We keep losing small body shops and furniture finishers because we have no spray gun of our own to sell them. I'd like you to design one: a hand-held, compressed-air gun with the paint cup on top, feeding by gravity. It's for lacquer and car clear coat, 8,000 a year. It has to cost us no more than €60 to build. We've got bar lathes, mills, a press, a grinder and an assembly bench. Our usual suppliers do castings, forgings, sheet work, plastic and rubber moulding, springs, plating and anodising.

These people spray all day, so keep it under 800 g with the cup empty and under 30 N at the fingers. It should take half a litre of paint, even filled with the gun held level and the lid off. They run 2 to 2.5 bar from small compressors, so no more than 300 L/min of air. I want at least 120 ml/min of paint, and a pattern that goes from a round spot to a fan 250 mm wide at a hand's span. They must be able to set pattern, paint and air separately at the gun. It mustn't spit when they start or stop.

Some will leave it on a 7 bar line, and shut, it has to hold that. A clumsy 100 N grab at the trigger shouldn't bend or break anything. It gets flushed with thinner after every job, and the needle comes out for cleaning. Hoses have a male G1/4 fitting with a 12 mm stud, the cups they already own have a female M16 x 1.5 thread, and booths have an 8 mm rail to hang guns on.

The designer's answer:

**Air first, paint second**

Not spitting means that air must already be flowing when paint arrives, and must outlast it. So one trigger has to work two valves in a fixed order. One layout puts the air valve round the needle, in a single long bore. But the needle comes out for cleaning, and there it would run through pressurised air and need another sliding seal. I put the air stem 24.5 mm below the needle instead, parallel to it. The needle then comes out of the back without disturbing the air side.

The trigger hangs from a pivot 26 mm above the needle. Its web bears on the air stem from the start. A drive pin, with the needle passing through it, must travel 1.3 mm before it reaches a collar on the needle. By then the air valve is about 2.5 mm open. The needle then lifts 3.5 mm, until its tail meets a pad in the paint knob. Screwing that knob in shortens the lift, and a lock nut holds the setting. On release the order reverses.

The needle spring (0.9 mm wire, 22 coils, about 2 N/mm) gives 20 N shut and 27 N at full lift. The air spring gives 9 N shut and 18 N at full pull. With the fingers 80 mm below the pivot, full pull is (27 × 26 + 18 × 50) / 80 = 20 N. That leaves 10 N for packing friction and air load.

**Three settings within reach**

The paint knob sits behind the needle and the air throttle behind the air stem. Between those two knobs there is only 9.5 mm, too little for a third, so the fan valve goes in the side of the body. It opens over 2 mm of lift, in 2.7 turns. The throttle is a ported sleeve that turns 90 degrees. An M2.5 screw lying across a groove in the sleeve retains it and stops the turn at both ends.

**Jets for a small compressor**

I choose a 1.3 mm orifice. At 120 ml/min the paint moves at 1.5 m/s, which needs an ideal head of about 115 mm. In a cup filled with the gun level, the paint starts some 165 mm above the needle, and the air's suction helps, but the level falls and viscosity takes its share.

Air leaves through a ring round the nozzle (3.7 mm hole, 2.8 mm tip: 4.6 mm²), four 0.6 mm face jets (1.1 mm²) and four 1.2 mm horn jets (4.5 mm²), 10.2 mm² in all. With 1.5 bar at the cap that passes about 10.2 × 0.8 × 12 × 2.5 = 245 L/min. The opposed horn jets flatten the spray. They have their own passage through the fan valve, so closing it leaves a round spot. Before the air divides, its tightest section is 13 mm², round the stem inside the air valve.

A separate baffle distributes the air. The nozzle clamps it, and a dowel takes the torque of the cap ring. It also carries the M36 thread that is undone at every cleaning, so a worn thread doesn't cost a body.

**The cup over the hand**

An upright cup is simplest, but its weight would sit at the nozzle end. Leaning it back 23.5 degrees brings the centre of a full cup about 50 mm towards the hand. At roughly 10 N that takes 0.5 Nm off the wrist. The price is fill. With the gun level, the paint surface drops 21 mm on average across the 97 mm mouth, a loss of up to 157 ml. So the cup holds about 767 ml to the brim, which leaves 610 ml.

The cup is polypropylene, moulded over a brass connector. A drawn aluminium cup would need threading and finishing afterwards, and the cost aim decides against it. The lid's thread is 1 mm deep so that it strips off the mould core without an unscrewing tool.

**A body that is light and tight**

Zinc die casting is cheap, but the grip and valve housing alone are about 40 cm³ of metal. Zinc would add 160 g there and take a 720 g gun to 880 g. Cast aluminium risks pores between passages and under the chrome. Milling from solid needs a block of about 115 × 165 × 38 mm, 1.9 kg, for a body of a few hundred grams. I choose a 6061-T6 drop forging, machined, polished and chromed. It wants a parting in the middle plane, 3 degrees of draft, stock on the seats and straight passages that a drill reaches. Only two short links in the fan chamber need an undercutting tool.

The hook is part of the forging. Its mouth is 10 mm for the 8 mm rail.

**Everything else**

The nozzle, needle, paint inlet and packing screw work in paint, so they are 303 stainless, turned from bar. The guide bush, air valve body, throttle sleeve and small knobs are free-cutting brass; the larger fan knob and cap ring are aluminium. The air cap is a brass forging, turned and drilled. The trigger is 1.5 mm stainless sheet, blanked and formed, with its pin holes pierced afterwards so that they line up.

Seals follow the thinner. PTFE and polyethylene seal the paint way and the head; FKM O-rings stay on the air side. Both stems use the same PTFE packing and the same 21 N packing spring. O-rings, E-clips, standard screws, washer, dowel and strainer are bought.

**Putting it together**

The two inlets go into the body with thread sealant, then the needle packing from the front. From the rear go the air packing, valve body, stem, spring and throttle sleeve, then the locking screw and knob. The fan valve follows as a unit. Next come trigger pad, dowel, gasket, baffle and nozzle. The trigger is hung on its two pins before the guide bush, needle, spring and paint knob go in, because the needle passes through the drive pin. Air cap, strainer, cup and lid finish it.

**Check against the brief**

- Cost, €60: not costed. Suppliers' prices and our own machine times at 8,000 a year must be added up before release. The moulded cup, pressed trigger, forged body and shared packings serve it.
- Mass under 800 g: met, about 720 g with the empty cup.
- Half a litre, level and open: met, at least 610 ml.
- Finger force under 30 N: 20 N from the springs; friction is to be measured.
- Air, paint flow and fan width: to be tested. With 2.5 bar at the inlet, the 13 mm² in the air valve leaves about 2.05 bar at the cap. The valve then passes 13 × 0.8 × 12 × 3.5 × 0.685 = 299 L/min (0.685 because the flow there is below the speed of sound), and the jets pass the same, 10.2 × 0.8 × 12 × 3.05. That is only just within 300, though the other passages will lower it somewhat. The full 2.5 bar at the cap would take about 3 bar at the inlet and 340 L/min, so a painter who runs that must throttle back. If the test exceeds 300, the 1.2 mm horn jets must shrink; if the fan is too narrow, their angle must change. With less than 115 mm of paint above the needle, gravity alone can't give 120 ml/min; if suction doesn't make up the rest, the orifice must grow.
- Separate settings: met, though the throttle does most of its work between about 30 and 60 of its 90 degrees.
- No spitting: the order of the valves is right; spraying must confirm it.
- Holding 7 bar: to be pressure-tested. The throttle sleeve pushes on its screw with 79 N plus the spring, about 15 MPa in shear.
- 100 N grab: met for bending and breaking. The trigger's narrowest section, two flanks 8.1 mm deep, sees about 110 MPa, and the drive pin about 100 MPa. A pull at the very end of the trigger would raise these to about 180 and 130 MPa, still below yield (about 205 MPa for annealed 304) but with little to spare in the trigger. The collar's brass face will show a small dent. With the paint knob wound right out, the air stem becomes the stop and its acetal pad will be marked too. The locking screw then carries up to about 280 N at 7 bar, under 50 MPa in shear.
- Thinner: flushing is fine, as it touches only metal, cured sealant, PTFE, polyethylene, polypropylene and nylon, and the needle comes out of the back. The body must not be left soaking, because of the FKM rings.
- G1/4, M16 x 1.5 and 8 mm rail: met. The port has 14 mm of thread for the 12 mm stud, the paint inlet is a male M16 x 1.5, and the rail passes the hook's 10 mm mouth.

Two more compromises. The packings are 0.03 mm tight on their rods, which costs some friction. The lid's vent has a drip trap that delays a spill but won't stop one, and its tapered plug will seat a little higher or lower from one moulding to the next.

design.py (build123d, millimetres) builds the pieces and their assembly, and ends with product, the parts list, where each made piece names the folder of its shop programs. Its other words: bodies: what moves as one, the first standing still; joins: how the copies of a body hold; joints: a tree, each at 0 in the pose drawn; after: joints that move first; holds_by: the pair that keeps a setting, or hand, or load; stops: copies that meet at the end of a range; followers: pushed along until they touch; springs: their two ends; order: each copy with the way it comes from, and how far; show: about six seconds of the product at work; stands: false if it is held, hung or bolted down; comes_out: pulls right out; in_place: wound, tied or threaded where it sits; yearly: how many are made in a year; spec: the ratings, loads, sizes and flows of such a product; lead: screwed in along its way. Part 1 of 2:

FILE: design.py
"""Gravity-feed paint spray gun, 1.3 mm nozzle, 600 ml cup. x runs back along the needle, z is measured from it."""
import functools
from math import cos, radians, sin, tan

from build123d import *


# Axes (x, z)
NEEDLE_HEIGHT, VALVE_Z = 138.5, -24.5
PIVOT, DRIVE, FAN, LOCK = (36.5, 26), (31.5, 0.25), (53, -13), (96.5, -29.3)
CUP_X, CUP_LEAN = 7.5, 23.5
FOOT, TAG_AT, GRIP_RAKE = (91.2, -126.4), (76.6, -123.6), 13

# Body
DRAFT, STOCK, PLAY = 3, 1, 0.05
GRIP_HALF, FRAME_HALF, REST_HALF, HOUSING_HALF, PIVOT_HALF, FAN_HALF, TAG_HALF = 10, 8.5, 8, 7, 9.9, 12, 6.3  # half widths
HEAD_D, HEAD_X, SPIGOT_D, FACE_X = 38, 2, 36, -2.5
BOSS_D, BOSS_TOP, BOSS_SPOT_D, FOOT_SPOT_D, PIVOT_BOSS = 21, 27.5, 23, 25, 12.6
BUSH_X, BUSH_FLAT_Z, THROTTLE_X, THROTTLE_FLAT_Z = 65, -7.5, 100, -32
RIB_PITCH, RIB_R, RIB_DEPTH = 3, 1.2, 0.55
# Outlines: x, z and corner radius on the parting line, then the same on the flat side
GRIP = [(44, 8.3, 1, 46, 2.5, 1), (65.5, 8.3, 1.5, 63, 2.5, 1), (69.5, -15.7, 1.5, 67, -22, 1.5), (100.5, -15.7, 1.5, 98.5, -22, 1.5),
        (103, -32.5, 0.8, 100.2, -32.9, 1), (108.5, -34, 1.2, 102, -33.6, 0.3), (78.6, -48, 10, 65.5, -40, 11), (95, -88.5, 150, 89, -86, 100),
        (101.3, -126, 2, 91.5, -125.5, 1), (83, -130.5, 1, 85, -127, 1), (67, -71.5, 200, 68.8, -70.5, 200), (55.5, -24.5, 30, 57.2, -24, 30),
        (45.5, -8, 5, 47.3, -7.5, 5)]
FRAME = [(9, 3, 1, 11, 2, 1), (16, 6, 1, 17, 4.5, 1), (26.3, 29, 1, 27.3, 27.3, 0.5), (33, 27.5, 2, 33, 26, 2), (41, 30.3, 2, 41, 28.3, 2),
         (60, 28.5, 4, 59, 26.7, 3), (62.5, 18.8, 1, 61.1, 20, 0.4), (58.8, 18.5, 1, 59.8, 19.8, 0.4), (57.6, 23.8, 2, 58.4, 25.2, 2.5),
         (43.8, 23.8, 2.5, 42.6, 25.2, 3.5), (46, 7, 1, 44.8, 5.8, 1), (56, 0, 1, 54.5, -1, 1), (56, -18, 1, 54.5, -16.8, 1), (9, -18, 1, 11, -16.8, 1)]
WINDOW = [(26.1, -5, 2, 24.4, -6.2, 2.5), (34, 19.5, 2, 33, 20.7, 2.5), (39.2, 19.5, 2, 40.2, 20.7, 2.5), (43.7, -5, 2, 45.2, -6.2, 2.5)]
HOUSING = [(32, -14, 0.5, 34, -15, 0.5), (60, -14, 0.5, 59, -15, 0.5), (60, -31, 0.5, 59, -26, 0.5), (37, -31, 1.5, 38.3, -26, 1),
           (36.5, -20.5, 4, 37.8, -19.8, 4)]
REST = [(33.8, -82.7, 1, 43, -81, 0.2), (72, -69.8, 1, 71, -71.8, 1), (86, -121.2, 1, 84.5, -120, 1), (71.6, -121.2, 1, 70.5, -120.2, 1.5),
        (73.4, -129.3, 0.6, 72, -128, 0.5), (63.3, -129.3, 2, 68.3, -128, 0.5), (64.5, -120, 15, 70, -119, 15), (52, -85, 12, 56.5, -82.3, 14),
        (34.2, -85.3, 1, 43.2, -81.7, 0.2)]
TAG_WEB = [(68, -116, 1, 69, -117, 1), (87, -116, 1, 86, -117, 1), (87, -127.4, 1, 86, -126, 1), (68, -127.4, 1, 69, -126, 1)]

# Threads (diameter, pitch)
NOZZLE_M, RING_M, GLAND_M, BUSH_M, KNOB_M = (12, 1), (36, 1), (8, 0.75), (12, 1), (9, 0.75)
FAN_M, STEM_M, PAINT_M, INLET_M, SCREW_M, LOCK_M = (12, 1), (7, 0.75), (14, 1), (12, 1), (4, 0.7), (2.5, 0.45)
CUP_M = (16, 1.5)  # the common cup thread M16 x 1.5
HOSE_G = (13.157, 1.337)  # G1/4 port to ISO 1179-1, for a hose fitting with a 12 mm stud; female

# Passages and seats in the body
PASSAGE_D, GROOVE_W, GROOVE_DEPTH, DOWEL_LAND = 4, 2.5, 5, 30
CORE_AIR, HORN_AIR = (9.3, -15), (14.2, 18)  # radius about the needle, angle from straight down
CORE_DUCT, HORN_DUCT = (4.5, 48), (5, 54)  # diameter, depth
DOWEL_D, DOWEL_L, DOWEL_FIT = 3, 10, 0.02
NOZZLE_THREAD_X, NOZZLE_BORE_X, SEAL_BORE, SEAL_BORE_X, CHAMBER_D, CHAMBER_X = 3.8, 5.3, 10, 9, 9.8, 14.5
PACKING_BORE, NEEDLE_FLOOR_X, AIR_FLOOR_X, GLAND_TAP = 7.2, 25, 38.5, 6.7
WAIST_BORE, WAIST_X, VALVE_BORE, VALVE_X = 9, 50, 11, 59
THROTTLE_BORE, THROTTLE_DEPTH, RELIEF_D, RELIEF_DEPTH = 12, 37, 13, 6  # stepped, so that no O-ring is pushed over a cross hole
COLLAR_BORE, COLLAR_DEPTH, BUSH_NOSE, BUSH_THREAD, DRIVE_ROOM = 7.5, 25, 15, 12.5, 9
PAINT_D, PAINT_OFFSET, PAINT_DEPTH = 5, 1, 24
GRIP_BORE, GRIP_DEPTH, PORT_THREAD, PORT_DEPTH, PORT_NOSE, SHANK_BORE = 8.5, 98, 15.5, 17.5, 14, 16
FAN_DEPTH, FAN_THREAD, FAN_SEAL_D, FAN_SEAL_DEPTH, FAN_LEAD_D = 12, 10, 12.3, 1.6, 13
LINK_D, LINK_W, LINK_REACH = 10, 4, 3.5
LOCK_HEAD_D, LOCK_SUNK, LOCK_CLEAR, TAG_HOLE = 5, 2.7, 2.7, 2.7

# Air cap and its ring
CAP_X, CAP_L, CAP_D, CAP_TURN = -10.5, 9.5, 32, 14
FLANGE_D, FLANGE_T, CAP_ROOF = 34.4, 2.2, 8.6
HORN_L, HORN_ROOT, HORN_ANGLE = 10, 7.5, 22
HORN_R, HORN_BORE, HORN_DEPTH = 13, 2.4, 16.8
JET_D, JETS = 1.2, (3.7, 6.3)
CAP_HOLE, FACE_JET_D, FACE_JETS = 3.7, 0.6, (3, 4.6)
RING_X, RING_L, RING_D, BAND_L = -15, 16.5, 40, 4
RING_THREAD, LIP_T, SEAL_T, BAND_SEAT, WIRE, CLIP_ARC = 5, 1.5, 0.8, 37.5, 1, 345

# Nozzle, baffle, needle and packings
ORIFICE, TIP_D, TIP_L, TIP_X, SEAT_X, SEAT_TOOL, NOZZLE_AF = 1.3, 2.8, 1.6, -20.6, -19.4, 5, 14
NOZZLE_PILOT, NOZZLE_THREAD, NOZZLE_BORE, NOZZLE_DEPTH = 7, 14.3, 5.5, 23
TAIL_D, TAIL_X, TAIL_L, TAIL_SQUEEZE = 8, 4.6, 3.3, 0.08  # the nozzle's tail, which carries its seal
GASKET_T, BAFFLE_T, BAFFLE_L, PILOT_D, COAT_ROOM = 1, 5.5, 8, 12.5, 0.1
BAFFLE_HOLES, HOLE_PITCH, CORE_HOLE, HORN_HOLE = 5, 30, 1.8, 2.5  # holes in each arc, left and right
POINT_D, POINT_L, NEEDLE_SEAT_D, NEEDLE_NOSE = 0.9, 1.4, 1.9, 6
ROD_D, ROD_BORE, NEEDLE_TAIL, AIR_ONLY, STROKE = 3, 3.1, 3.8, 1.3, 3.5
COLLAR_D, COLLAR_L, COLLAR_BORE_D, COLLAR_FIT, COLLAR_GRIP = 7, 19.5, 3.18, 0.02, 6
PACKING_D, PACKING_L, PACKING_FIT, CONE_D, LIP_D, CONE_ANGLE, TAKE_UP = 6.9, 0.8, 0.03, 5, 3.4, 60, 0.4
PACKING_ROOM, WASHER_T, THRUST_T, GLAND_SEAL_T = 4.5, 0.5, 1.4, 1
GLAND_HEAD, SLOT_W, SLOT_DEPTH = 2, 1.5, 1.2

# Paint setting
BUSH_D, BUSH_L, BUSH_AF, NUT_L = 13, 7.5, 12, 5
KNOB_X, KNOB_D, KNOB_L = 84, 15.5, 11.5
BUSH_TAP, KNOB_SHANK, KNOB_BORE, KNOB_FLOOR, PAD_T, PAD_L = 13, 20, 6.3, 9, 1.5, 4.5

# Air valve and throttle sleeve
VALVE_L, VALVE_SEAL, VALVE_FLOOR, VALVE_THREAD, VALVE_KEY, VALVE_KEY_Z = 4, 1.55, -7.3, 5, 5.05, -3
SEAT_D, SEAT_DEPTH, THROAT_L, CROSS_D, CROSS_Z = 6, 1.5, 1, 4, -5
POPPET_D, POPPET_L, POPPET_LIFT, KEY_D, KEY_AT, KEY_W = 7.7, 4.5, 10, 2.2, 2, 1.5
BUTTON_D, BUTTON_L, BUTTON_NOSE, BUTTON_CROWN = 6, 4.5, 1.5, 8
SLEEVE_X, SLEEVE_BORE, SLEEVE_FLOOR, SLEEVE_SEAL, GUIDE_D, GUIDE_FLOOR = 63.5, 9.5, 88, 91, 3.2, 100.5
PORT_X, PORT_D, THROTTLE_TURN, LOCK_CORE, LOCK_W = 69.5, 6.5, 90, 3.5, 2.7

# Throttle and fan knobs
SLEEVE_END, THROTTLE_L, THROTTLE_D = 106.5, 11, 14.5
FAN_KNOB_D, FAN_KNOB_L, FAN_TOP, MARK, MARK_TURN = 21, 10.7, 13, (1, 0.3), 20
SPIGOT, SPIGOT_AF, KNOB_WEB, FAN_SOCKET, FAN_SKIRT = 8, 6, 3.5, 2.5, 16.8
SCREW_CLEAR, SINK_D, SCREW_DEPTH = 4.3, 8, 6.2

# Fan valve
FAN_AF, FAN_HEX, FAN_NOSE, FAN_GLAND = 14, 4.5, 6.5, 1.3
FAN_SHOULDER, FAN_STEM_SEAL, FAN_SHANK, FAN_LIFT = 1.2, 2.9, 6, 2

# Flutes: count, cutter, root radius, length
RING_FLUTES, KNOB_FLUTES, NUT_FLUTES = (44, 2.5, 19.5, 7.5), (12, 4, 7.1, KNOB_L), (12, 4, 7.1, NUT_L)
THROTTLE_FLUTES, FAN_FLUTES = (14, 2.5, 6.6, THROTTLE_L), (18, 2.5, 9.1, 7)
# Springs: wire, outside, active coils, preload travel
NEEDLE_SPRING, AIR_SPRING, PACKING_SPRING = (0.9, 6, 22, 10), (0.8, 8, 10, 9.5), (0.8, 6.5, 2, 2.2)
# E-clips to DIN 6799: groove, outside, thickness
PIVOT_CLIP, DRIVE_CLIP, FAN_CLIP = (3.2, 7, 0.6), (7, 14, 0.9), (4, 9, 0.7)

# Trigger
SHEET, WEB_X, EAR_HALF, BLADE_HALF, BLADE_R, PULL = 1.5, 18.2, 11.7, 10.4, 5, 10.6
BLADE_TOP, CURL_Z, CURL_R, CURL = -19.5, -59, 15, 62
EAR_WEB = [(35, 25, EAR_HALF), (4.5, 7, EAR_HALF), (-5, 7.5, EAR_HALF), (-15, 9, 11)]  # z and x of the ears' rolled front edge, half width
TRIGGER = [(32.6, 32.3, 6), (14, 4.5, 2), (17.3, -14, 1), (21.5, -14.3, 2.7), (21.5, -20, 2.7), (12, -20, 1), (2, -70, 1), (4.6, -76.3, 1),
           (25.5, -78, 13), (27.5, -45, 100), (28, -26, 60), (31, -9.5, 6), (38.2, -3.5, 6), (39.8, 19, 10), (45.5, 31.5, 5.5)]
PIN_HEAD, PIVOT_HEAD, DRIVE_HEAD = 1.8, 6.6, 9.5
PIN_D, DRIVE_D, DRIVE_HOLE, PIN_PLAY, PIN_TAIL, PIN_HALF = 4, 8, 4.4, 0.1, 1.5, EAR_HALF + 0.2

# Inlets and grip tag
INLET_AF, INLET_L, PAINT_COLLAR, TAG_W, TAG_TOP, TAG_FOOT = 17, 10, 8, 7.4, 2.1, -6.1
INLET_THREAD, INLET_DEPTH, INLET_SHANK, INLET_BORE = 14, 16.1, 9, 6.5
PAINT_NIPPLE, PAINT_NOSE, PAINT_AF, PAINT_BORE, PAINT_KEY_L, TAG_T, PIP_H = 10.5, PORT_DEPTH - 0.2, 8, 9.5, 9, 1.6, 0.7

# Cup, lid and vent plug
CONNECTOR_AT, CONNECTOR_AF, CONNECTOR_SHOWN = 36, 19, 5.5
CONNECTOR_L, CONNECTOR_DEPTH, CONNECTOR_TAP, OUTLET_D, STRAINER_D, STRAINER_T = 17, 14, 11.7, 9, 10.3, 1
INSERT_D, INSERT_KNURL, INSERT_GROOVES, INSERT_GROOVE_W, LAP_D = 18.8, (6.3, 10.3), ((17.6, 10.5), (16.8, 14.5)), 1.3, 16
RECESS_D, RECESS_W, GASKET_LIP = 15.5, 1.3, 15.2
CUP_D, CUP_SHOULDER, CUP_H, CUP_RING_D, CUP_RING_T = 93, 141.8, 159, 109.5, 4
NECK_D, BELLY_D = 24.6, 88
WALL, MOUTH_D, BEAD = 2, 101.2, 0.6
LID_D, LID_SKIRT, LID_TOP = 108, 16, 6.3
LID_BORE, LID_DRAFT, LID_LEAD, RIDGE_DROP, RIM_GAP = 104, 0.8, 5, 11, 0.8
RIDGE, FLANK, RIDGE_PLAY = 1, 0.2, 0.2  # a buttress thread as deep as will strip from the core
PLUG_HEAD, PLUG_NECK, PLUG_H, PLUG_FLUTES = 20.2, 4.7, 10.5, 16
PLUG_D, PLUG_L, PLUG_TAPER, PLUG_FIT, TRAP_DEPTH, VENT_D, VENT_OFFSET = 15, 5, 0.07, 0.1, 7.5, 1.2, 3.5

# Worked out
BAFFLE_X = FACE_X - GASKET_T
NOZZLE_X = BAFFLE_X - BAFFLE_L
COLLAR_X = DRIVE[0] + DRIVE_D / 2 + AIR_ONLY
PAD_X, NUT_ROOM = KNOB_X + KNOB_FLOOR, KNOB_X - BUSH_X - BUSH_L - NUT_L
NEEDLE_L, COLLAR_Z = PAD_X - PAD_L - STROKE - SEAT_X, COLLAR_X + COLLAR_L - SEAT_X
POPPET_X = VALVE_X + VALVE_L - SEAT_DEPTH
STEM_X = WEB_X + SHEET + BUTTON_NOSE
STEM_L, KEY_Z = GUIDE_FLOOR - POPPET_LIFT - STEM_X, POPPET_X + KEY_AT - STEM_X
NEEDLE_WASHER_X, THRUST_X = NEEDLE_FLOOR_X - PACKING_ROOM - WASHER_T, AIR_FLOOR_X + PACKING_L + TAKE_UP
GLAND_X, VALVE_NOSE_X = CHAMBER_X - GLAND_SEAL_T, THRUST_X + THRUST_T + PACKING_ROOM
GLAND_L = NEEDLE_WASHER_X - PACKING_L - TAKE_UP - GLAND_X
WEDGE = 2 * tan(radians(CONE_ANGLE / 2))  # the cones of the packings and the needle's seat: diameter per mm
CONE_MOUTH = CONE_D - TAKE_UP * WEDGE
NEEDLE_ROOM, AIR_ROOM = PAD_X - PAD_T - COLLAR_X - COLLAR_L, SLEEVE_FLOOR - POPPET_X - POPPET_L
POINT = 0.5 / tan(radians(59))  # a drill's point, per mm of its diameter
SOCKET = (SPIGOT + 1, SPIGOT_AF + PLAY, 1.7)
HORN_SLOPE = tan(radians(HORN_ANGLE))
NOZZLE_END, RING_MOUTH = TAIL_X + TAIL_L - NOZZLE_X, BAFFLE_X - RING_X - 0.2
SLEEVE_TOP = SLEEVE_END + THROTTLE_L - KNOB_WEB - THROTTLE_X
NIPPLE_TOP, CUP_AT = BOSS_TOP + PAINT_COLLAR + PAINT_NIPPLE, CONNECTOR_AT + CONNECTOR_SHOWN
# Cross holes: mouth, diameter and depth
NEEDLE_HOLE = (Pos(X=DRIVE_D / 2) * Rot(Y=90), DRIVE_HOLE, DRIVE_D + 1)
VALVE_PORT = (Pos(0, 4, CROSS_Z) * Rot(X=-90), CROSS_D, 8)
THROTTLE_PORT = (Pos(0, -THROTTLE_BORE / 2, PORT_X - THROTTLE_X) * Rot(X=90), PORT_D, THROTTLE_BORE / 2)
UP = (Align.CENTER, Align.CENTER, Align.MIN)


def on_needle(x, z=0, turn=0):
    return Plane((x, 0, z), x_dir=(0, 1, 0), z_dir=(1, 0, 0)).location * Rot(Z=turn)


def on_side(at, y, turn=0):
    return Plane((at[0], y, at[1]), x_dir=(1, 0, 0), z_dir=(0, -1, 0)).location * Rot(Z=turn)


def on_cup(s, turn=0):
    return Pos(CUP_X, 0, 0) * Rot(Y=CUP_LEAN) * Pos(Z=s) * Rot(Z=turn)


def on_grip(at):
    return Pos(at[0], 0, at[1]) * Rot(Y=180 - GRIP_RAKE)


def passage(radius, swing):
    return radius * sin(radians(swing)), -radius * cos(radians(swing))


def core(thread):
    """The tap drill."""
    return round(thread[0] - thread[1] - 0.01, 1)


def outline(corners, plane=Plane.XZ):
    """A face through corners (x, y), each rounded if it has a radius as well."""
    points, bends = [Vector(c[:2]) for c in corners], []
    for k, point in enumerate(points):
        back, on = (points[k - 1] - point).normalized(), (points[(k + 1) % len(points)] - point).normalized()
        cut = sum(corners[k][2:]) / tan(radians(back.get_angle(on)) / 2)
        bends.append((point + back * cut, -back, point + on * cut))
    edges = []
    for (start, way, end), after in zip(bends, bends[1:] + bends[:1]):
        if start != end:
            edges.append(Edge.make_tangent_arc(start, way, end))
        edges.append(Edge.make_line(end, after[0]))
    return Face(Wire(edges)).moved(plane.location)


def turned(*corners, at=Location(), mode=Mode.ADD):
    """Revolves corners (diameter, z, radius if rounded) about the Z axis of at."""
    revolve(outline([(d / 2, *rest) for d, *rest in corners]).moved(at), Axis.Z.located(at), mode=mode)


def bore(at, d, depth, point=False):
    """A hole from the face at, flat-bottomed or ending in the drill's point."""
    turned((0, 0), (d, 0), (d, -depth), (0, -depth - point * POINT * d), at=at, mode=Mode.SUBTRACT)


def tapped(at, thread, depth, drilled, point=True):
    bore(at, thread[0], depth)
    bore(at, core(thread), drilled, point)


def flutes(size, start):
    count, cutter, root, length = size
    with Locations((0, 0, start)), PolarLocations(root + cutter / 2, count, 180 / count):
        Cylinder(cutter / 2, length, align=UP, mode=Mode.SUBTRACT)


def flats(across, start, length):
    with Locations((0, 0, start)), GridLocations(0, across + 5, 1, 2):
        Box(20, 5, length, align=UP, mode=Mode.SUBTRACT)


def hexagon(across, start, length, mode=Mode.INTERSECT):
    with BuildSketch(Plane.XY.offset(start)) as face:
        RegularPolygon(across / 2, 6, major_radius=False)
    extrude(face.sketch, length, mode=mode)


def pad(rows, half, mode=Mode.ADD):
    """One side of a forged slab: it leaves the parting with draft and rounds over to its flat side."""
    levels = []
    for t in (0, 22, 44, 62, 78):
        y, over = half * sin(radians(t)) / sin(radians(78)), (1 - cos(radians(t))) / (1 - cos(radians(78)))
        corners = []
        for row in rows:
            lean = min(1.2 * half * tan(radians(DRAFT)) / Vector(row[3] - row[0], row[4] - row[1]).length, 0.6)
            f = lean * y / half + (1 - lean) * over
            corners.append([a + f * (b - a) for a, b in zip(row[:3], row[3:])])
        levels.append(outline(corners, Plane.XZ.offset(y)))
    loft(levels, mode=mode)


@functools.cache
def body_forging():
    slope = tan(radians(DRAFT))
    with BuildPart() as forging:
        # Head and cup boss, with stock on their ends
        turned((0, -7), (HEAD_D, -7), (HEAD_D, HEAD_X + 1), (34.2, 17), (0, 19), at=on_needle(0))
        extrude(outline([(2.2, -20), (7.5, -10.5, 12), (17, -7.5), (20, -7.5), (20, -20)], Plane.XY), 20, both=True, mode=Mode.SUBTRACT)
        turned((0, 6), (16.5, 6), (BOSS_D - 0.5, 17, 20), (BOSS_D, BOSS_TOP + 3), (0, BOSS_TOP + 3), at=on_cup(0, 90))
        for end in (Pos(X=FACE_X - 2 * STOCK) * Rot(Y=-90), on_cup(BOSS_TOP + 1.5 * STOCK)):
            with Locations(end * Rot(X=DRAFT)):
                Box(40, 40, 4, align=UP, mode=Mode.SUBTRACT)
        split(bisect_by=Plane.XZ)
        # Frame with hook and window, valve housing, finger rest, grip
        pad(FRAME, FRAME_HALF)
        pad(WINDOW, FRAME_HALF + 0.2, Mode.SUBTRACT)
        pad(HOUSING, HOUSING_HALF)
        pad(REST, REST_HALF)
        pad(TAG_WEB, TAG_HALF)
        pad(GRIP, GRIP_HALF)
        # Bosses of the trigger's pivot and the fan valve, and the fan knob's pointer
        for at, d, half in ((PIVOT, PIVOT_BOSS, PIVOT_HALF + STOCK), (FAN, FAN_KNOB_D + 0.6, FAN_HALF + STOCK)):
            turned((0, 0), (d, 0), (d - 2 * half * slope, half, 0.8), (0, half), at=on_side(at, 0))
        with BuildSketch(Plane.XZ.offset(5)):
            with Locations((FAN[0], 0.5)):
                SlotOverall(9, 2, rotation=90)
        extrude(amount=5.7, taper=DRAFT)
        # Finger hollow, and the ribs on the back and front of the grip
        turned((0, -24), (10.6, -16, 8), (11.6, 10, 60), (7.6, 25), (0, 26), at=Pos(Y=-14.3) * on_grip((83.2, -91)) * Rot(Y=-3), mode=Mode.SUBTRACT)
        ribs, down = [], Vector(sin(radians(GRIP_RAKE)), 0, -cos(radians(GRIP_RAKE)))
        for x, first, count, y in ((130, -75, 16, -5), (30, -93, 8, -4.5)):
            for k in range(count):
                spot, normal = forging.part.find_intersection_points(Axis((x, y, first - k * RIB_PITCH), (80 - x, 0, 0)))[0]
                ribs.append(Plane(spot + normal * (RIB_R - RIB_DEPTH), z_dir=normal.cross(down)))
        with Locations(*ribs):
            Cylinder(RIB_R, 9, mode=Mode.SUBTRACT)
        mirror(about=Plane.XZ)
    return forging.part


def air_arc(radius, start, end, width, mode=Mode.ADD):
    SlotArc(Edge.make_circle(radius, start_angle=start, end_angle=end), width, mode=mode)

@functools.cache
def make_body():
    with BuildPart() as body:
        Box(300, 50, 300)  # the machined features first, then the forging's skin
        # Front: spigot, air grooves and ducts, the baffle's dowel, nozzle thread and seal bore, paint chamber, packing
        front = on_needle(FACE_X) * Rot(X=180)
        turned((0, 0), (SPIGOT_D, 0), (SPIGOT_D, FACE_X - HEAD_X), (44, FACE_X - HEAD_X), (44, 4), (0, 4), at=front, mode=Mode.SUBTRACT)
        with BuildSketch(Plane(on_needle(FACE_X))):
            Circle(CORE_AIR[0] + GROOVE_W / 2)
            Circle(CORE_AIR[0] - GROOVE_W / 2, mode=Mode.SUBTRACT)
            air_arc(HORN_AIR[0], 90 + DOWEL_LAND, 90 - DOWEL_LAND, GROOVE_W)
        extrude(amount=GROOVE_DEPTH, mode=Mode.SUBTRACT)
        for air, duct in ((CORE_AIR, CORE_DUCT), (HORN_AIR, HORN_DUCT)):
            bore(Pos(0, *passage(*air)) * front, *duct, True)
        bore(Pos(Z=HORN_AIR[0]) * front, DOWEL_D - DOWEL_FIT, DOWEL_L / 2 + 0.7, True)
        tapped(front, NOZZLE_M, NOZZLE_THREAD_X - FACE_X, NOZZLE_BORE_X - FACE_X)
        bore(front, SEAL_BORE, SEAL_BORE_X - FACE_X)
        bore(front, CHAMBER_D, CHAMBER_X - FACE_X)
        tapped(front, GLAND_M, CHAMBER_X + GLAND_TAP - FACE_X, NEEDLE_FLOOR_X - FACE_X, False)
        bore(front, PASSAGE_D, NEEDLE_FLOOR_X + 5 - FACE_X)
        bore(on_needle(AIR_FLOOR_X, VALVE_Z), PASSAGE_D, 5)
        # Rear: guide bush, air valve and throttle
        for x, z in ((BUSH_X, BUSH_FLAT_Z), (THROTTLE_X, THROTTLE_FLAT_Z)):
            with Locations((x, 0, z)):
                Box(8, 24, 20, align=(Align.MIN, Align.CENTER, Align.MIN), mode=Mode.SUBTRACT)
        tapped(on_needle(BUSH_X), BUSH_M, BUSH_THREAD + 1.5, BUSH_NOSE + 0.5)
        bore(on_needle(BUSH_X), COLLAR_BORE, COLLAR_DEPTH)
        rear = on_needle(THROTTLE_X, VALVE_Z)
        bore(rear, RELIEF_D, RELIEF_DEPTH, True)
        bore(rear, THROTTLE_BORE, THROTTLE_DEPTH, True)
        bore(rear, VALVE_BORE, THROTTLE_X - VALVE_X)
        bore(rear, WAIST_BORE, THROTTLE_X - WAIST_X)
        tapped(rear, GLAND_M, THROTTLE_X - WAIST_X + GLAND_TAP, THROTTLE_X - AIR_FLOOR_X, False)
        # Side: fan valve with its undercuts to the air valve and the core duct, pivot, room for the drive pin, the tag's catch, locking screw
        side = on_side(FAN, -FAN_HALF)
        bore(side * Pos(Z=2), FAN_KNOB_D + 3, 2)
        bore(side * Pos(Z=1), FAN_LEAD_D, 1, True)
        bore(side, FAN_SEAL_D, FAN_SEAL_DEPTH)
        tapped(side, FAN_M, FAN_THREAD, FAN_DEPTH, False)
        bore(side, PASSAGE_D, FAN_HALF + passage(*HORN_AIR)[0] + 1, True)
        with BuildSketch(Plane(side).offset(-FAN_DEPTH)):
            for middle in ((0, -LINK_REACH / 2), (-LINK_REACH / 2, 0)):
                SlotCenterPoint(middle, (0, 0), LINK_D)
        extrude(amount=LINK_W, mode=Mode.SUBTRACT)
        for at, d in ((PIVOT, PIN_D), (DRIVE, DRIVE_ROOM), (TAG_AT, TAG_HOLE)):
            bore(on_side(at, -FAN_HALF), d, 2 * FAN_HALF)
        for y in (-PIVOT_HALF - 2, PIVOT_HALF):
            bore(on_side(PIVOT, y), PIVOT_BOSS + 1, 2)
        for d, depth in ((LOCK_HEAD_D, LOCK_SUNK), (LOCK_CLEAR, GRIP_HALF + 2), (LOCK_M[0], 2 * GRIP_HALF)):
            bore(on_side(LOCK, -GRIP_HALF - 1), d, depth + 1)
        # Paint port
        bore(on_cup(BOSS_TOP + 15), BOSS_SPOT_D, 15)
        tapped(on_cup(BOSS_TOP), PAINT_M, PORT_THREAD, PORT_DEPTH)
        bore(on_cup(BOSS_TOP) * Pos(X=PAINT_OFFSET), PAINT_D, PAINT_DEPTH, True)
        # Foot: air port
        bore(on_grip(FOOT) * Pos(Z=6), FOOT_SPOT_D, 6)
        bore(on_grip(FOOT), SHANK_BORE, INLET_SHANK + 0.5)
        tapped(on_grip(FOOT), INLET_M, INLET_SHANK + PORT_THREAD, INLET_SHANK + PORT_DEPTH)
        bore(on_grip(FOOT), GRIP_BORE, GRIP_DEPTH, True)
        add(body_forging(), mode=Mode.INTERSECT)
    return body.part


def gland(root, length):
    """A threaded nose on the shoulder z = 0, from its relief to its chamfered end."""
    d, pitch = root
    way, low, relief = length / abs(length), d - 1.3 * pitch, max(1.5 * pitch, 1.5)
    return [(low, 0), (low, way * relief), (d, way * relief), (d, length - way * 0.65 * pitch), (low, length)]


def seal_groove(d, z, cord):
    """An O-ring groove about z in a shaft that slides in a bore of d, for a squeeze of 20%."""
    root, half = d - 1.6 * cord, {1: 0.75, 1.5: 1}[cord]
    return [(d - PLAY, z - half), (root, z - half), (root, z + half), (d - PLAY, z + half)]


def knob_seat(at, depth):
    """The pocket for a spindle's flats, and behind it the countersunk hole for the knob's screw."""
    with BuildSketch(Plane(at)) as pocket:
        RectangleRounded(*SOCKET)
    extrude(pocket.sketch, depth, mode=Mode.SUBTRACT)
    top = depth + KNOB_WEB
    turned((0, 0), (SCREW_CLEAR, 0), (SCREW_CLEAR, top - (SINK_D - SCREW_CLEAR) / 2), (SINK_D, top), (0, top), at=at, mode=Mode.SUBTRACT)


def buttress(r, way, z):
    """A ridge outward (1) or inward (-1) from the wall at r; its flat flank is at height z halfway out."""
    return [(r + way * out, z + way * (FLANK * (out - RIDGE / 2) + back)) for out, back in ((-0.4, 0), (RIDGE, 0), (RIDGE, 0.6), (-0.4, 2.2))]


def helical_ridge(section, turns):
    """A moulded thread: section (radius, z) wound at the lid's lead, narrowing with its draft."""
    r, z = section[0]
    path = Edge.make_helix(LID_LEAD, LID_LEAD * turns, r, center=(0, 0, z), angle=-LID_DRAFT)
    sweep(outline(section), path, is_frenet=True)


@functools.cache
def make_air_cap():
    with BuildPart() as cap:
        back, groove = -FLANGE_T, RING_X - CAP_X - 0.05
        turned((0, 0), (FLANGE_D, 0), (FLANGE_D, back), (CAP_D, back), (CAP_D, groove), (CAP_D - WIRE, groove), (CAP_D - WIRE, groove - 1.1),
               (CAP_D, groove - 1.1), (CAP_D, 0.9 - CAP_L), (CAP_D - 3, -CAP_L), (0, -CAP_L))
        add(cap_horns())
        turned((0, 0), (22.4, 0), (20.6, -1.5), (20.6, -5.3), (8, -CAP_ROOF), (CAP_HOLE, -CAP_ROOF), (CAP_HOLE, -CAP_L), (0, -CAP_L),
               mode=Mode.SUBTRACT)
        for hole in cap_holes():
            bore(*hole, True)
    return cap.part


def cap_horns():
    with BuildPart() as horns:
        for z, inner, outer, width in ((1 - CAP_L, HORN_ROOT - HORN_SLOPE, 15.6, 8.6), (-CAP_L - HORN_L, HORN_ROOT + HORN_L * HORN_SLOPE, 15, 7.4)):
            add(outline([(inner, -width / 2, 0.5), (outer, -width / 2, 2.3), (outer, width / 2, 2.3), (inner, width / 2, 0.5)], Plane.XY.offset(z)))
        loft()
        chamfer(horns.faces().sort_by(Axis.Z)[0].edges(), 0.4)
        mirror(about=Plane.YZ)
    return horns.part


def cap_holes():
    """Mouth, diameter and depth of each horn's passage, its two jets and the two jets in the face."""
    holes = [(Pos(HORN_R, 0, 0), HORN_BORE, HORN_DEPTH)]
    for z in JETS:
        r = HORN_ROOT + z * HORN_SLOPE
        holes.append((Pos(r, 0, -CAP_L - z) * Rot(Y=-90 - HORN_ANGLE) * Pos(Z=0.5), JET_D, (HORN_R - r) / cos(radians(HORN_ANGLE)) + 0.3))
    holes += [(Pos(r, 0, -CAP_L) * Rot(X=180), FACE_JET_D, 2.2) for r in FACE_JETS]
    return [(Rot(Z=turn) * at, d, depth) for turn in (0, 180) for at, d, depth in holes]


def make_cap_ring():
    with BuildPart() as ring:
        knurl = BAND_L + RING_FLUTES[3]
        turned((CAP_D + 0.3, 0), (BAND_SEAT - 0.6, 0), (BAND_SEAT, 0.3), (BAND_SEAT, BAND_L), (RING_D - 0.6, BAND_L),
               (RING_D, BAND_L + 0.3), (RING_D, knurl - 0.6),
               (38.8, knurl), (38.8, RING_L), (SPIGOT_D + 0.5, RING_L), (SPIGOT_D + 0.5, RING_MOUTH), (RING_M[0], RING_MOUTH), (RING_M[0], RING_THREAD),
               (core(RING_M), RING_THREAD), (core(RING_M), LIP_T), (CAP_D + 0.3, LIP_T))
        flutes(RING_FLUTES, BAND_L)
    return ring.part


def make_cap_band():
    with BuildPart() as band:
        turned((BAND_SEAT - 0.08, 0.2), (39.4, 0.2, 0.8), (39.8, BAND_L), (BAND_SEAT - 0.08, BAND_L))
    return band.part


def make_washer(inside, outside, thickness):
    with BuildPart() as washer:
        Cylinder(outside / 2, thickness, align=UP)
        Hole(inside / 2)
    return washer.part


def make_cap_seal():
    return make_washer(CAP_D + 0.1, core(RING_M) - 0.2, SEAL_T)


def make_cap_clip():
    with BuildPart() as clip:
        with BuildSketch(Plane.XZ):
            with Locations((CAP_D / 2, 0)):
                Circle(WIRE / 2)
        revolve(revolution_arc=CLIP_ARC)
    return clip.part


def baffle_holes():
    rings, turns = ((CORE_AIR[0], CORE_HOLE), (HORN_AIR[0], HORN_HOLE)), [HOLE_PITCH * (k - BAFFLE_HOLES // 2) for k in range(BAFFLE_HOLES)]
    return [(Rot(Z=side + turn) * Pos(X=radius), d) for radius, d in rings for side in (0, 180) for turn in turns]


def make_baffle():
    """The nozzle clamps it on its gasket, and a dowel in the body takes the cap ring's torque. Thread and bore leave room for the anodising."""
    with BuildPart() as baffle:
        d, low, pilot = RING_M[0] - COAT_ROOM, RING_M[0] - 1.4 * RING_M[1], PILOT_D + 0.03
        turned((pilot, 0), (d, 0), (d, 0.65 - BAFFLE_T), (low, -BAFFLE_T), (24.2, -BAFFLE_T), (21.2, -BAFFLE_L), (pilot, -BAFFLE_L))
        for place, d in baffle_holes():
            bore(place, d, BAFFLE_L)
        bore(Pos(Y=HORN_AIR[0]), DOWEL_D + 0.1, DOWEL_L / 2 - GASKET_T + 0.4)
    return baffle.part


def make_baffle_gasket():
    """Seals both air grooves under the nozzle's whole clamping force."""
    with BuildPart() as gasket:
        half = HOLE_PITCH * (BAFFLE_HOLES - 1) / 2
        with BuildSketch():
            Circle(SPIGOT_D / 2 - 0.1)
            Circle(NOZZLE_M[0] / 2 + 0.1, mode=Mode.SUBTRACT)
            for radius, _ in (CORE_AIR, HORN_AIR):
                for side in (0, 180):
                    air_arc(radius, side - half, side + half, GROOVE_W, Mode.SUBTRACT)
            with Locations((0, HORN_AIR[0])):
                Circle(DOWEL_D / 2 + 0.1, mode=Mode.SUBTRACT)
        extrude(amount=GASKET_T)
    return gasket.part


def make_dowel():
    with BuildPart() as dowel:
        Cylinder(DOWEL_D / 2, DOWEL_L, align=UP)
        chamfer(dowel.edges().filter_by(GeomType.CIRCLE), 0.3)
    return dowel.part


def seat_cone(d):
    """Diameter and height on the cone that needle and nozzle share; z = 0 is where it meets the orifice."""
    return d, (d - ORIFICE) / WEDGE


def make_nozzle():
    """z = 0 is its shoulder, which bears on the baffle."""
    with BuildPart() as nozzle:
        tip, tail = TIP_X - NOZZLE_X, TAIL_X - NOZZLE_X
        d, low, pilot = NOZZLE_M[0], 10.6, PILOT_D - PLAY
        turned((0, tip), (TIP_D, tip), (TIP_D, tip + TIP_L), (9, -3.5), (14, -3.5), (17, -2.6), (17, 0),
               (pilot, 0), (pilot, NOZZLE_PILOT), (d, NOZZLE_PILOT), (d, NOZZLE_THREAD - 0.7), (low, NOZZLE_THREAD),
               (low, tail), (TAIL_D, tail), (TAIL_D, NOZZLE_END - 0.4), (TAIL_D - 0.3, NOZZLE_END), (0, NOZZLE_END))
        hexagon(NOZZLE_AF, tip, 30)
        # Paint way
        bore(Pos(Z=NOZZLE_END), NOZZLE_BORE, NOZZLE_DEPTH, True)
        turned((0, -TIP_L), (ORIFICE, -TIP_L), (ORIFICE, 0), seat_cone(SEAT_TOOL), (SEAT_TOOL, NEEDLE_NOSE), (0, NEEDLE_NOSE),
               at=Pos(Z=SEAT_X - NOZZLE_X), mode=Mode.SUBTRACT)
    return nozzle.part


def make_nozzle_seal():
    """Squeezed between the nozzle's tail and the reamed bore, it keeps air from the paint and paint from the thread."""
    with BuildPart() as seal:
        inside, outside = TAIL_D - TAIL_SQUEEZE, SEAL_BORE + TAIL_SQUEEZE
        turned((inside, 0), (10.7, 0), (10.7, 0.6), (outside, 0.6), (outside, TAIL_L - 0.6), (SEAL_BORE - 0.4, TAIL_L), (inside, TAIL_L))
    return seal.part


def needle_nose():
    return [(POINT_D, -POINT_L), seat_cone(ORIFICE - PLAY), seat_cone(NEEDLE_SEAT_D), (ROD_D, NEEDLE_NOSE)]


def make_needle():
    """Its cone shuts in the nozzle's; its point fills the orifice and stands just proud. The collar is pressed on against the tail's shoulder."""
    with BuildPart() as needle:
        seat, start = COLLAR_BORE_D + COLLAR_FIT, COLLAR_Z - COLLAR_GRIP
        turned((0, -POINT_L), *needle_nose(), (ROD_D, start - 0.5), (seat, start), (seat, COLLAR_Z), (NEEDLE_TAIL, COLLAR_Z),
               (NEEDLE_TAIL, NEEDLE_L - 0.3), (NEEDLE_TAIL - 0.6, NEEDLE_L), (0, NEEDLE_L))
    return needle.part


def make_needle_collar():
    with BuildPart() as collar:
        d = COLLAR_D - PLAY
        turned((0, 0), (d - 0.6, 0), (d, 0.3), (d, COLLAR_L - 0.5), (d - 0.6, COLLAR_L), (0, COLLAR_L))
        Hole(COLLAR_BORE_D / 2)
    return collar.part


def make_spring(size, length):
    return make_washer(size[1] - 2 * size[0], size[1], length)


def make_needle_spring():
    return make_spring(NEEDLE_SPRING, NEEDLE_ROOM)


def make_air_spring():
    return make_spring(AIR_SPRING, AIR_ROOM)


def make_packing_spring():
    return make_spring(PACKING_SPRING, PACKING_ROOM)


def make_spring_pad():
    """Its spigot is pressed into the spring's end and stops the needle's tail."""
    with BuildPart() as spring_pad:
        wire, outside = NEEDLE_SPRING[:2]
        spigot = outside - 2 * wire + 0.08
        turned((0, 0), (outside, 0), (outside, -PAD_T), (spigot, -PAD_T), (spigot, 0.8 - PAD_L), (spigot - 0.6, -PAD_L), (0, -PAD_L))
    return spring_pad.part


def make_guide_bush():
    with BuildPart() as bush:
        turned((0, BUSH_L), (BUSH_D - 0.8, BUSH_L), (BUSH_D, BUSH_L - 0.4), (BUSH_D, 0), *gland(BUSH_M, -BUSH_THREAD),
               (10.7, 0.4 - BUSH_NOSE), (9.9, -BUSH_NOSE), (0, -BUSH_NOSE))
        tapped(Pos(Z=BUSH_L), KNOB_M, BUSH_TAP, BUSH_TAP + 1.5)
        Hole(COLLAR_D / 2)
        flats(BUSH_AF, 0, BUSH_L)
    return bush.part


def make_lock_nut():
    with BuildPart() as nut:
        Cylinder(KNOB_D / 2, NUT_L, align=UP)
        chamfer(nut.edges().filter_by(GeomType.CIRCLE), 0.6)
        Hole(KNOB_M[0] / 2)
        flutes(NUT_FLUTES, 0)
    return nut.part


def make_fluid_knob():
    with BuildPart() as knob:
        turned((0, KNOB_L), (13.2, KNOB_L), (14.2, KNOB_L - 0.5), (KNOB_D, KNOB_L - 5), (KNOB_D, 0.6), (KNOB_D - 1.2, 0),
               *gland(KNOB_M, -KNOB_SHANK), (0, -KNOB_SHANK))
        bore(Pos(Z=-KNOB_SHANK) * Rot(X=180), KNOB_BORE, KNOB_SHANK + KNOB_FLOOR)
        flutes(KNOB_FLUTES, 0)
    return knob.part


def make_packing():
    """Tight on its rod; the spring wedges its lip into a cone, which closes it further as it wears."""
    with BuildPart() as packing:
        d, end = ROD_D - PACKING_FIT, PACKING_L + (CONE_D - LIP_D) / WEDGE
        turned((d, 0), (PACKING_D, 0), (PACKING_D, PACKING_L), (CONE_D, PACKING_L), (LIP_D, end), (d, end))
    return packing.part


def make_thrust_ring():
    """Wedges the air packing's lip on the stem and presses its flat back on the floor of the bore, wherever the stem centres it."""
    with BuildPart() as ring:
        turned((CONE_MOUTH, 0), (PACKING_D, 0), (PACKING_D, THRUST_T), (GUIDE_D, THRUST_T), (GUIDE_D, (CONE_MOUTH - GUIDE_D) / WEDGE))
    return ring.part


def make_gland_seal():
    """Under the packing screw's head: it keeps paint from the thread and the spring."""
    return make_washer(GLAND_M[0], CHAMBER_D - PLAY, GLAND_SEAL_T)


def make_packing_screw():
    with BuildPart() as screw:
        head = CHAMBER_D - 0.1
        turned((ROD_BORE, -GLAND_HEAD), (head - 0.8, -GLAND_HEAD), (head, 0.4 - GLAND_HEAD), (head, 0), *gland(GLAND_M, GLAND_L),
               (CONE_MOUTH, GLAND_L), (ROD_BORE, GLAND_L - (CONE_MOUTH - ROD_BORE) / WEDGE))
        with Locations((0, 0, -GLAND_HEAD)):
            Box(SLOT_W, 14, 2 * SLOT_DEPTH, mode=Mode.SUBTRACT)
    return screw.part

def make_valve_body():
    """A 5 mm key turns it by the hexagon below the seat. Its chamfer clears the unreamed end of the bore."""
    with BuildPart() as valve:
        d, nose, seat = VALVE_BORE - PLAY, VALVE_NOSE_X - VALVE_X, VALVE_L - SEAT_DEPTH
        turned((0, VALVE_L), (d, VALVE_L), *seal_groove(VALVE_BORE, VALVE_SEAL, 1)[::-1], (d, 0.55), (d - 0.6, 0), (7, 0), (7, nose + VALVE_THREAD),
               (GLAND_M[0], nose + VALVE_THREAD), (GLAND_M[0], nose + 0.5), (7, nose), (ROD_BORE, nose), (ROD_BORE, 0), (0, 0))
        turned((0, VALVE_L), (SEAT_D + 2 * SEAT_DEPTH, VALVE_L), (SEAT_D, seat), (SEAT_D, seat - THROAT_L), (0, seat - THROAT_L), mode=Mode.SUBTRACT)
        bore(Pos(Z=VALVE_L), VALVE_KEY + PLAY, VALVE_L - VALVE_FLOOR, True)
        hexagon(VALVE_KEY, VALVE_KEY_Z, VALVE_L - VALVE_KEY_Z, Mode.SUBTRACT)
        bore(*VALVE_PORT)
    return valve.part


def make_air_stem():
    """Its tail is guided and stopped in the throttle sleeve; the groove keys the poppet"""
    with BuildPart() as stem:
        turned((0, 0), (ROD_D - 0.8, 0), (ROD_D, 0.8), (ROD_D, KEY_Z), (KEY_D, KEY_Z), (KEY_D, KEY_Z + KEY_W), (ROD_D, KEY_Z + KEY_W),
               (ROD_D, STEM_L - 0.4), (ROD_D - 0.8, STEM_L), (0, STEM_L))
    return stem.part


def make_trigger_pad():
    """A crowned cap on the air stem, on which the trigger slides; the trigger keeps it captive."""
    with BuildPart() as button:
        turned((0, 0), (2.9, 0, BUTTON_CROWN), (BUTTON_D - 0.1, 0.55), (BUTTON_D, BUTTON_L), (0, BUTTON_L))
        bore(Pos(Z=BUTTON_L), ROD_D - 0.06, BUTTON_L - BUTTON_NOSE)
    return button.part


def poppet_stem():
    return Pos(Z=STEM_X - POPPET_X) * make_air_stem()


def make_poppet():
    """Its cone meets the seat at z = 0."""
    with BuildPart() as poppet:
        turned((0, -0.8), (SEAT_D - 1, -0.8), (POPPET_D - 0.2, 1.2), (POPPET_D, POPPET_L), (6, POPPET_L), (5.7, POPPET_L + 2.5), (0, POPPET_L + 2.5))
        add(poppet_stem(), mode=Mode.SUBTRACT)
    return poppet.part


def lock_core():
    """What the locking screw's groove leaves of the sleeve: two flats a quarter turn apart."""
    reach = 2 * THROTTLE_BORE
    return [(-LOCK_CORE, -LOCK_CORE, LOCK_CORE), (reach, -LOCK_CORE), (reach, reach), (-LOCK_CORE, reach)]


def make_throttle_sleeve():
    """z = 0 is the body's rear face."""
    with BuildPart() as sleeve:
        d, front, neck = THROTTLE_BORE - PLAY, SLEEVE_X - THROTTLE_X, SLEEVE_END - THROTTLE_X
        turned((0, front), (d - 0.6, front), (d, front + 0.6), *seal_groove(THROTTLE_BORE, SLEEVE_SEAL - THROTTLE_X, 1.5), (d, 0.3),
               (13.5, 0.3), (13.5, neck - 0.6), (12.5, neck - 0.1),
               (SPIGOT - PLAY, neck - 0.1), (SPIGOT - PLAY, SLEEVE_TOP), (0, SLEEVE_TOP))
        # Inside with the air stem's guide, port and locking groove
        for size, floor in ((SLEEVE_BORE, SLEEVE_FLOOR), (GUIDE_D, GUIDE_FLOOR)):
            bore(Pos(Z=front) * Rot(X=180), size, floor - SLEEVE_X)
        bore(*THROTTLE_PORT)
        with BuildSketch(Plane.XY.offset(LOCK[0] - THROTTLE_X)):
            Circle(THROTTLE_BORE)
            add(outline(lock_core(), Plane.XY), mode=Mode.SUBTRACT)
        extrude(amount=LOCK_W / 2, both=True, mode=Mode.SUBTRACT)
        flats(SPIGOT_AF, neck - 0.1, THROTTLE_L)
        tapped(Pos(Z=SLEEVE_TOP), SCREW_M, SCREW_DEPTH, SCREW_DEPTH + 1.2)
    return sleeve.part


def make_throttle_knob():
    with BuildPart() as knob:
        Cylinder(THROTTLE_D / 2, THROTTLE_L, align=UP)
        chamfer(knob.faces().sort_by(Axis.Z)[-1].edges(), 0.9)
        flutes(THROTTLE_FLUTES, 0)
        knob_seat(Location(), THROTTLE_L - KNOB_WEB)
    return knob.part


def make_fan_housing():
    with BuildPart() as housing:
        turned((0, FAN_HEX), (13.6, FAN_HEX), (17, FAN_HEX - 1), (17, 0), *gland(FAN_M, -FAN_NOSE), (0, -FAN_NOSE))
        hexagon(FAN_AF, -FAN_NOSE, 20)
        turned((0, FAN_HEX), (SPIGOT + 0.6, FAN_HEX), (SPIGOT, FAN_HEX - 0.6), (SPIGOT, -FAN_GLAND), (0, -FAN_GLAND), mode=Mode.SUBTRACT)
        Hole(STEM_M[0] / 2)
    return housing.part


def make_fan_stem():
    with BuildPart() as stem:
        seat, top, clip = FAN_LIFT - FAN_DEPTH, FAN_TOP - KNOB_WEB, -FAN_NOSE
        groove, land = FAN_CLIP[0], clip - FAN_CLIP[2] - PLAY
        thread = [(d, z + FAN_SHOULDER) for d, z in gland(STEM_M, 0.4 - FAN_NOSE - FAN_SHOULDER)[::-1]]
        turned((0, seat - 0.5), (PASSAGE_D - 1, seat - 0.5), (FAN_SHANK, seat + (FAN_SHANK - PASSAGE_D) / 2), (FAN_SHANK, land), (groove, land),
               (groove, clip), (FAN_SHANK, clip), (FAN_SHANK, clip + 0.4), *thread[1:],
               (SPIGOT - PLAY, FAN_SHOULDER), *seal_groove(SPIGOT, FAN_STEM_SEAL, 1), (SPIGOT - PLAY, top), (0, top))
        flats(SPIGOT_AF, top - FAN_SOCKET - 0.2, 5)
        tapped(Pos(Z=top), SCREW_M, SCREW_DEPTH, SCREW_DEPTH + 1.2)
    return stem.part


def make_fan_knob():
    """z = 0 is its outer face."""
    with BuildPart() as knob:
        floor = -KNOB_WEB - FAN_SOCKET
        turned((0, 0), (17.6, 0), (19.6, -1), (FAN_KNOB_D, -8), (FAN_KNOB_D, -FAN_KNOB_L), (FAN_SKIRT, -FAN_KNOB_L), (FAN_SKIRT, floor), (0, floor))
        flutes(FAN_FLUTES, -FAN_FLUTES[3])
        knob_seat(Pos(Z=floor), FAN_SOCKET)
        Box(MARK[0], FAN_KNOB_D, 2 * MARK[1], mode=Mode.SUBTRACT)  # the index line
    return knob.part


def channel(half, r):
    """Across the trigger: the web at x = 0, the flanks running back."""
    return outline([(0, -half, r), (40, -half), (40, half), (0, half, r)], Plane.XY)


@functools.cache
def trigger_form(inset):
    """The solid behind the trigger's outer (0) or inner (SHEET) face, before it is trimmed."""
    blade = Pos(WEB_X + inset) * channel(BLADE_HALF - inset, BLADE_R - inset)
    ears = [Pos(x + inset, 0, z + 0.4 * inset) * channel(half - inset, half - 0.5 - inset) for z, x, half in EAR_WEB]
    curl = Axis((WEB_X - CURL_R, 0, CURL_Z), (0, 1, 0))
    with BuildPart() as form:
        loft([*ears, Pos(Z=BLADE_TOP + 0.4 * inset) * blade, Pos(Z=CURL_Z) * blade], ruled=True)
        revolve(Pos(Z=CURL_Z) * blade, curl, CURL)
        extrude((Pos(Z=CURL_Z) * blade).rotate(curl, CURL), 9, dir=(-sin(radians(CURL)), 0, -cos(radians(CURL))))
    return form.part


def make_trigger():
    with BuildPart() as trigger:
        add(trigger_form(0))
        add(trigger_form(SHEET), mode=Mode.SUBTRACT)
        extrude(outline(TRIGGER), 15, both=True, mode=Mode.INTERSECT)
        for at, d in ((PIVOT, PIN_D), (DRIVE, DRIVE_D)):
            bore(on_side(at, -15), d + PIN_PLAY, 30)
    return trigger.part


def clip_pin(d, head, clip):
    """A headed pin through both ears, grooved for its E-clip; z = 0 is its middle."""
    groove, far, near, land = clip[0], -PIN_HALF, PIN_HALF, -PIN_HALF - clip[2] - 0.1
    turned((0, near + PIN_HEAD), (head - 1, near + PIN_HEAD), (head, near + PIN_HEAD - 0.5), (head, near), (d, near), (d, far),
           (groove, far), (groove, land), (d, land), (d, land - PIN_TAIL + 0.3), (d - 0.6, land - PIN_TAIL), (0, land - PIN_TAIL))


def make_pivot_pin():
    with BuildPart() as pin:
        clip_pin(PIN_D - PLAY, PIVOT_HEAD, PIVOT_CLIP)
    return pin.part


def make_drive_pin():
    with BuildPart() as pin:
        clip_pin(DRIVE_D - PLAY, DRIVE_HEAD, DRIVE_CLIP)
        bore(*NEEDLE_HOLE)
    return pin.part


def make_air_inlet():
    with BuildPart() as inlet:
        nose = [(d, z - INLET_SHANK) for d, z in gland(INLET_M, -PORT_NOSE)]
        turned((0, INLET_L), (16.6, INLET_L), (20, INLET_L - 1), (20, 5.2), (16.4, 5.2), (16.4, 4.5), (20, 4.5), (20, 0),
               (SHANK_BORE - PLAY, 0), (SHANK_BORE - PLAY, -INLET_SHANK), *nose, (0, -INLET_SHANK - PORT_NOSE))
        hexagon(INLET_AF, -INLET_SHANK - PORT_NOSE, 40)
        tapped(Pos(Z=INLET_L), HOSE_G, INLET_THREAD, INLET_DEPTH, False)
        Hole(INLET_BORE / 2)
    return inlet.part


def make_paint_inlet():
    with BuildPart() as inlet:
        top, plain = PAINT_COLLAR + PAINT_NIPPLE, core(PAINT_M) - 0.3
        nipple = [(d, z + PAINT_COLLAR) for d, z in gland(CUP_M, PAINT_NIPPLE)[::-1]]
        turned((0, top), *nipple, (19.6, PAINT_COLLAR), (20.4, PAINT_COLLAR - 0.4), (20.4, 0.4), (19.6, 0),
               *gland(PAINT_M, -PORT_NOSE), (plain, -PAINT_NOSE), (0, -PAINT_NOSE))  # its nose fills the port to the floor
        # The strainer lies flush with the sealing rim; under it a short hexagon takes a key
        bore(Pos(Z=top), STRAINER_D + 0.2, STRAINER_T)
        hexagon(PAINT_AF, -PAINT_NOSE, 40, Mode.SUBTRACT)
        bore(Pos(Z=-PAINT_NOSE) * Rot(X=180), PAINT_BORE, PAINT_NOSE + top - PAINT_KEY_L, True)
    return inlet.part


def make_cup_connector():
    with BuildPart() as connector:
        # In the cup's neck it is round: a knurl takes the torque, and the neck shrinks into two ring grooves
        grooves = [corner for d, z in INSERT_GROOVES for corner in ((INSERT_D, z), (d, z), (d, z + INSERT_GROOVE_W), (INSERT_D, z + INSERT_GROOVE_W))]
        turned((0, 0), (18.6, 0), (22.4, 1.1), (22.4, CONNECTOR_SHOWN), (INSERT_D, CONNECTOR_SHOWN), *grooves, (INSERT_D, CONNECTOR_L), (0, CONNECTOR_L))
        hexagon(CONNECTOR_AF, 0, CONNECTOR_L)
        tapped(Rot(X=180), CUP_M, CONNECTOR_TAP, CONNECTOR_DEPTH, False)
        bore(Pos(Z=CONNECTOR_DEPTH), RECESS_D, RECESS_W)  # keeps the gasket
        Hole(OUTLET_D / 2)
    return connector.part


def make_cup_gasket():
    """Seals on the paint inlet's rim, with or without the strainer; its lip snaps into the connector's recess. z = 0 is the connector's floor."""
    with BuildPart() as gasket:
        d, foot, lip = core(CUP_M) - 0.2, NIPPLE_TOP - CONNECTOR_AT - CONNECTOR_DEPTH, 0.05 - RECESS_W
        turned((OUTLET_D, 0), (d - 0.3, 0), (GASKET_LIP, lip + 0.3), (GASKET_LIP, lip), (d, lip), (d - 0.1, foot), (OUTLET_D + 0.1, foot))
    return gasket.part


def make_strainer():  # the mesh in its windows is left out
    with BuildPart() as strainer:
        turned((0, -14), (5.5, -14), (7, 0), (STRAINER_D, 0), (STRAINER_D, STRAINER_T), (6, STRAINER_T), (4.5, -13), (0, -13))
        with Locations((0, 0, -7)), PolarLocations(0, 2, angular_range=180):
            Box(8, 2.8, 10, mode=Mode.SUBTRACT)
    return strainer.part


def cup_connector():
    return Pos(Z=-CONNECTOR_SHOWN) * make_cup_connector()


def cup_inside():
    """Diameters and heights of the inside, from the connector's top to the rim."""
    top = CONNECTOR_L - CONNECTOR_SHOWN
    return [(LAP_D, top), (LAP_D + 0.1, top + 0.8), (23.5, 14.3, 8), (BELLY_D - 2 * WALL, 44.5, 33),
            (CUP_D - 2 * WALL, CUP_SHOULDER + WALL, 1), (MOUTH_D - 2 * WALL - 0.4, CUP_SHOULDER + WALL, 0.5), (MOUTH_D - 2 * WALL, CUP_H)]
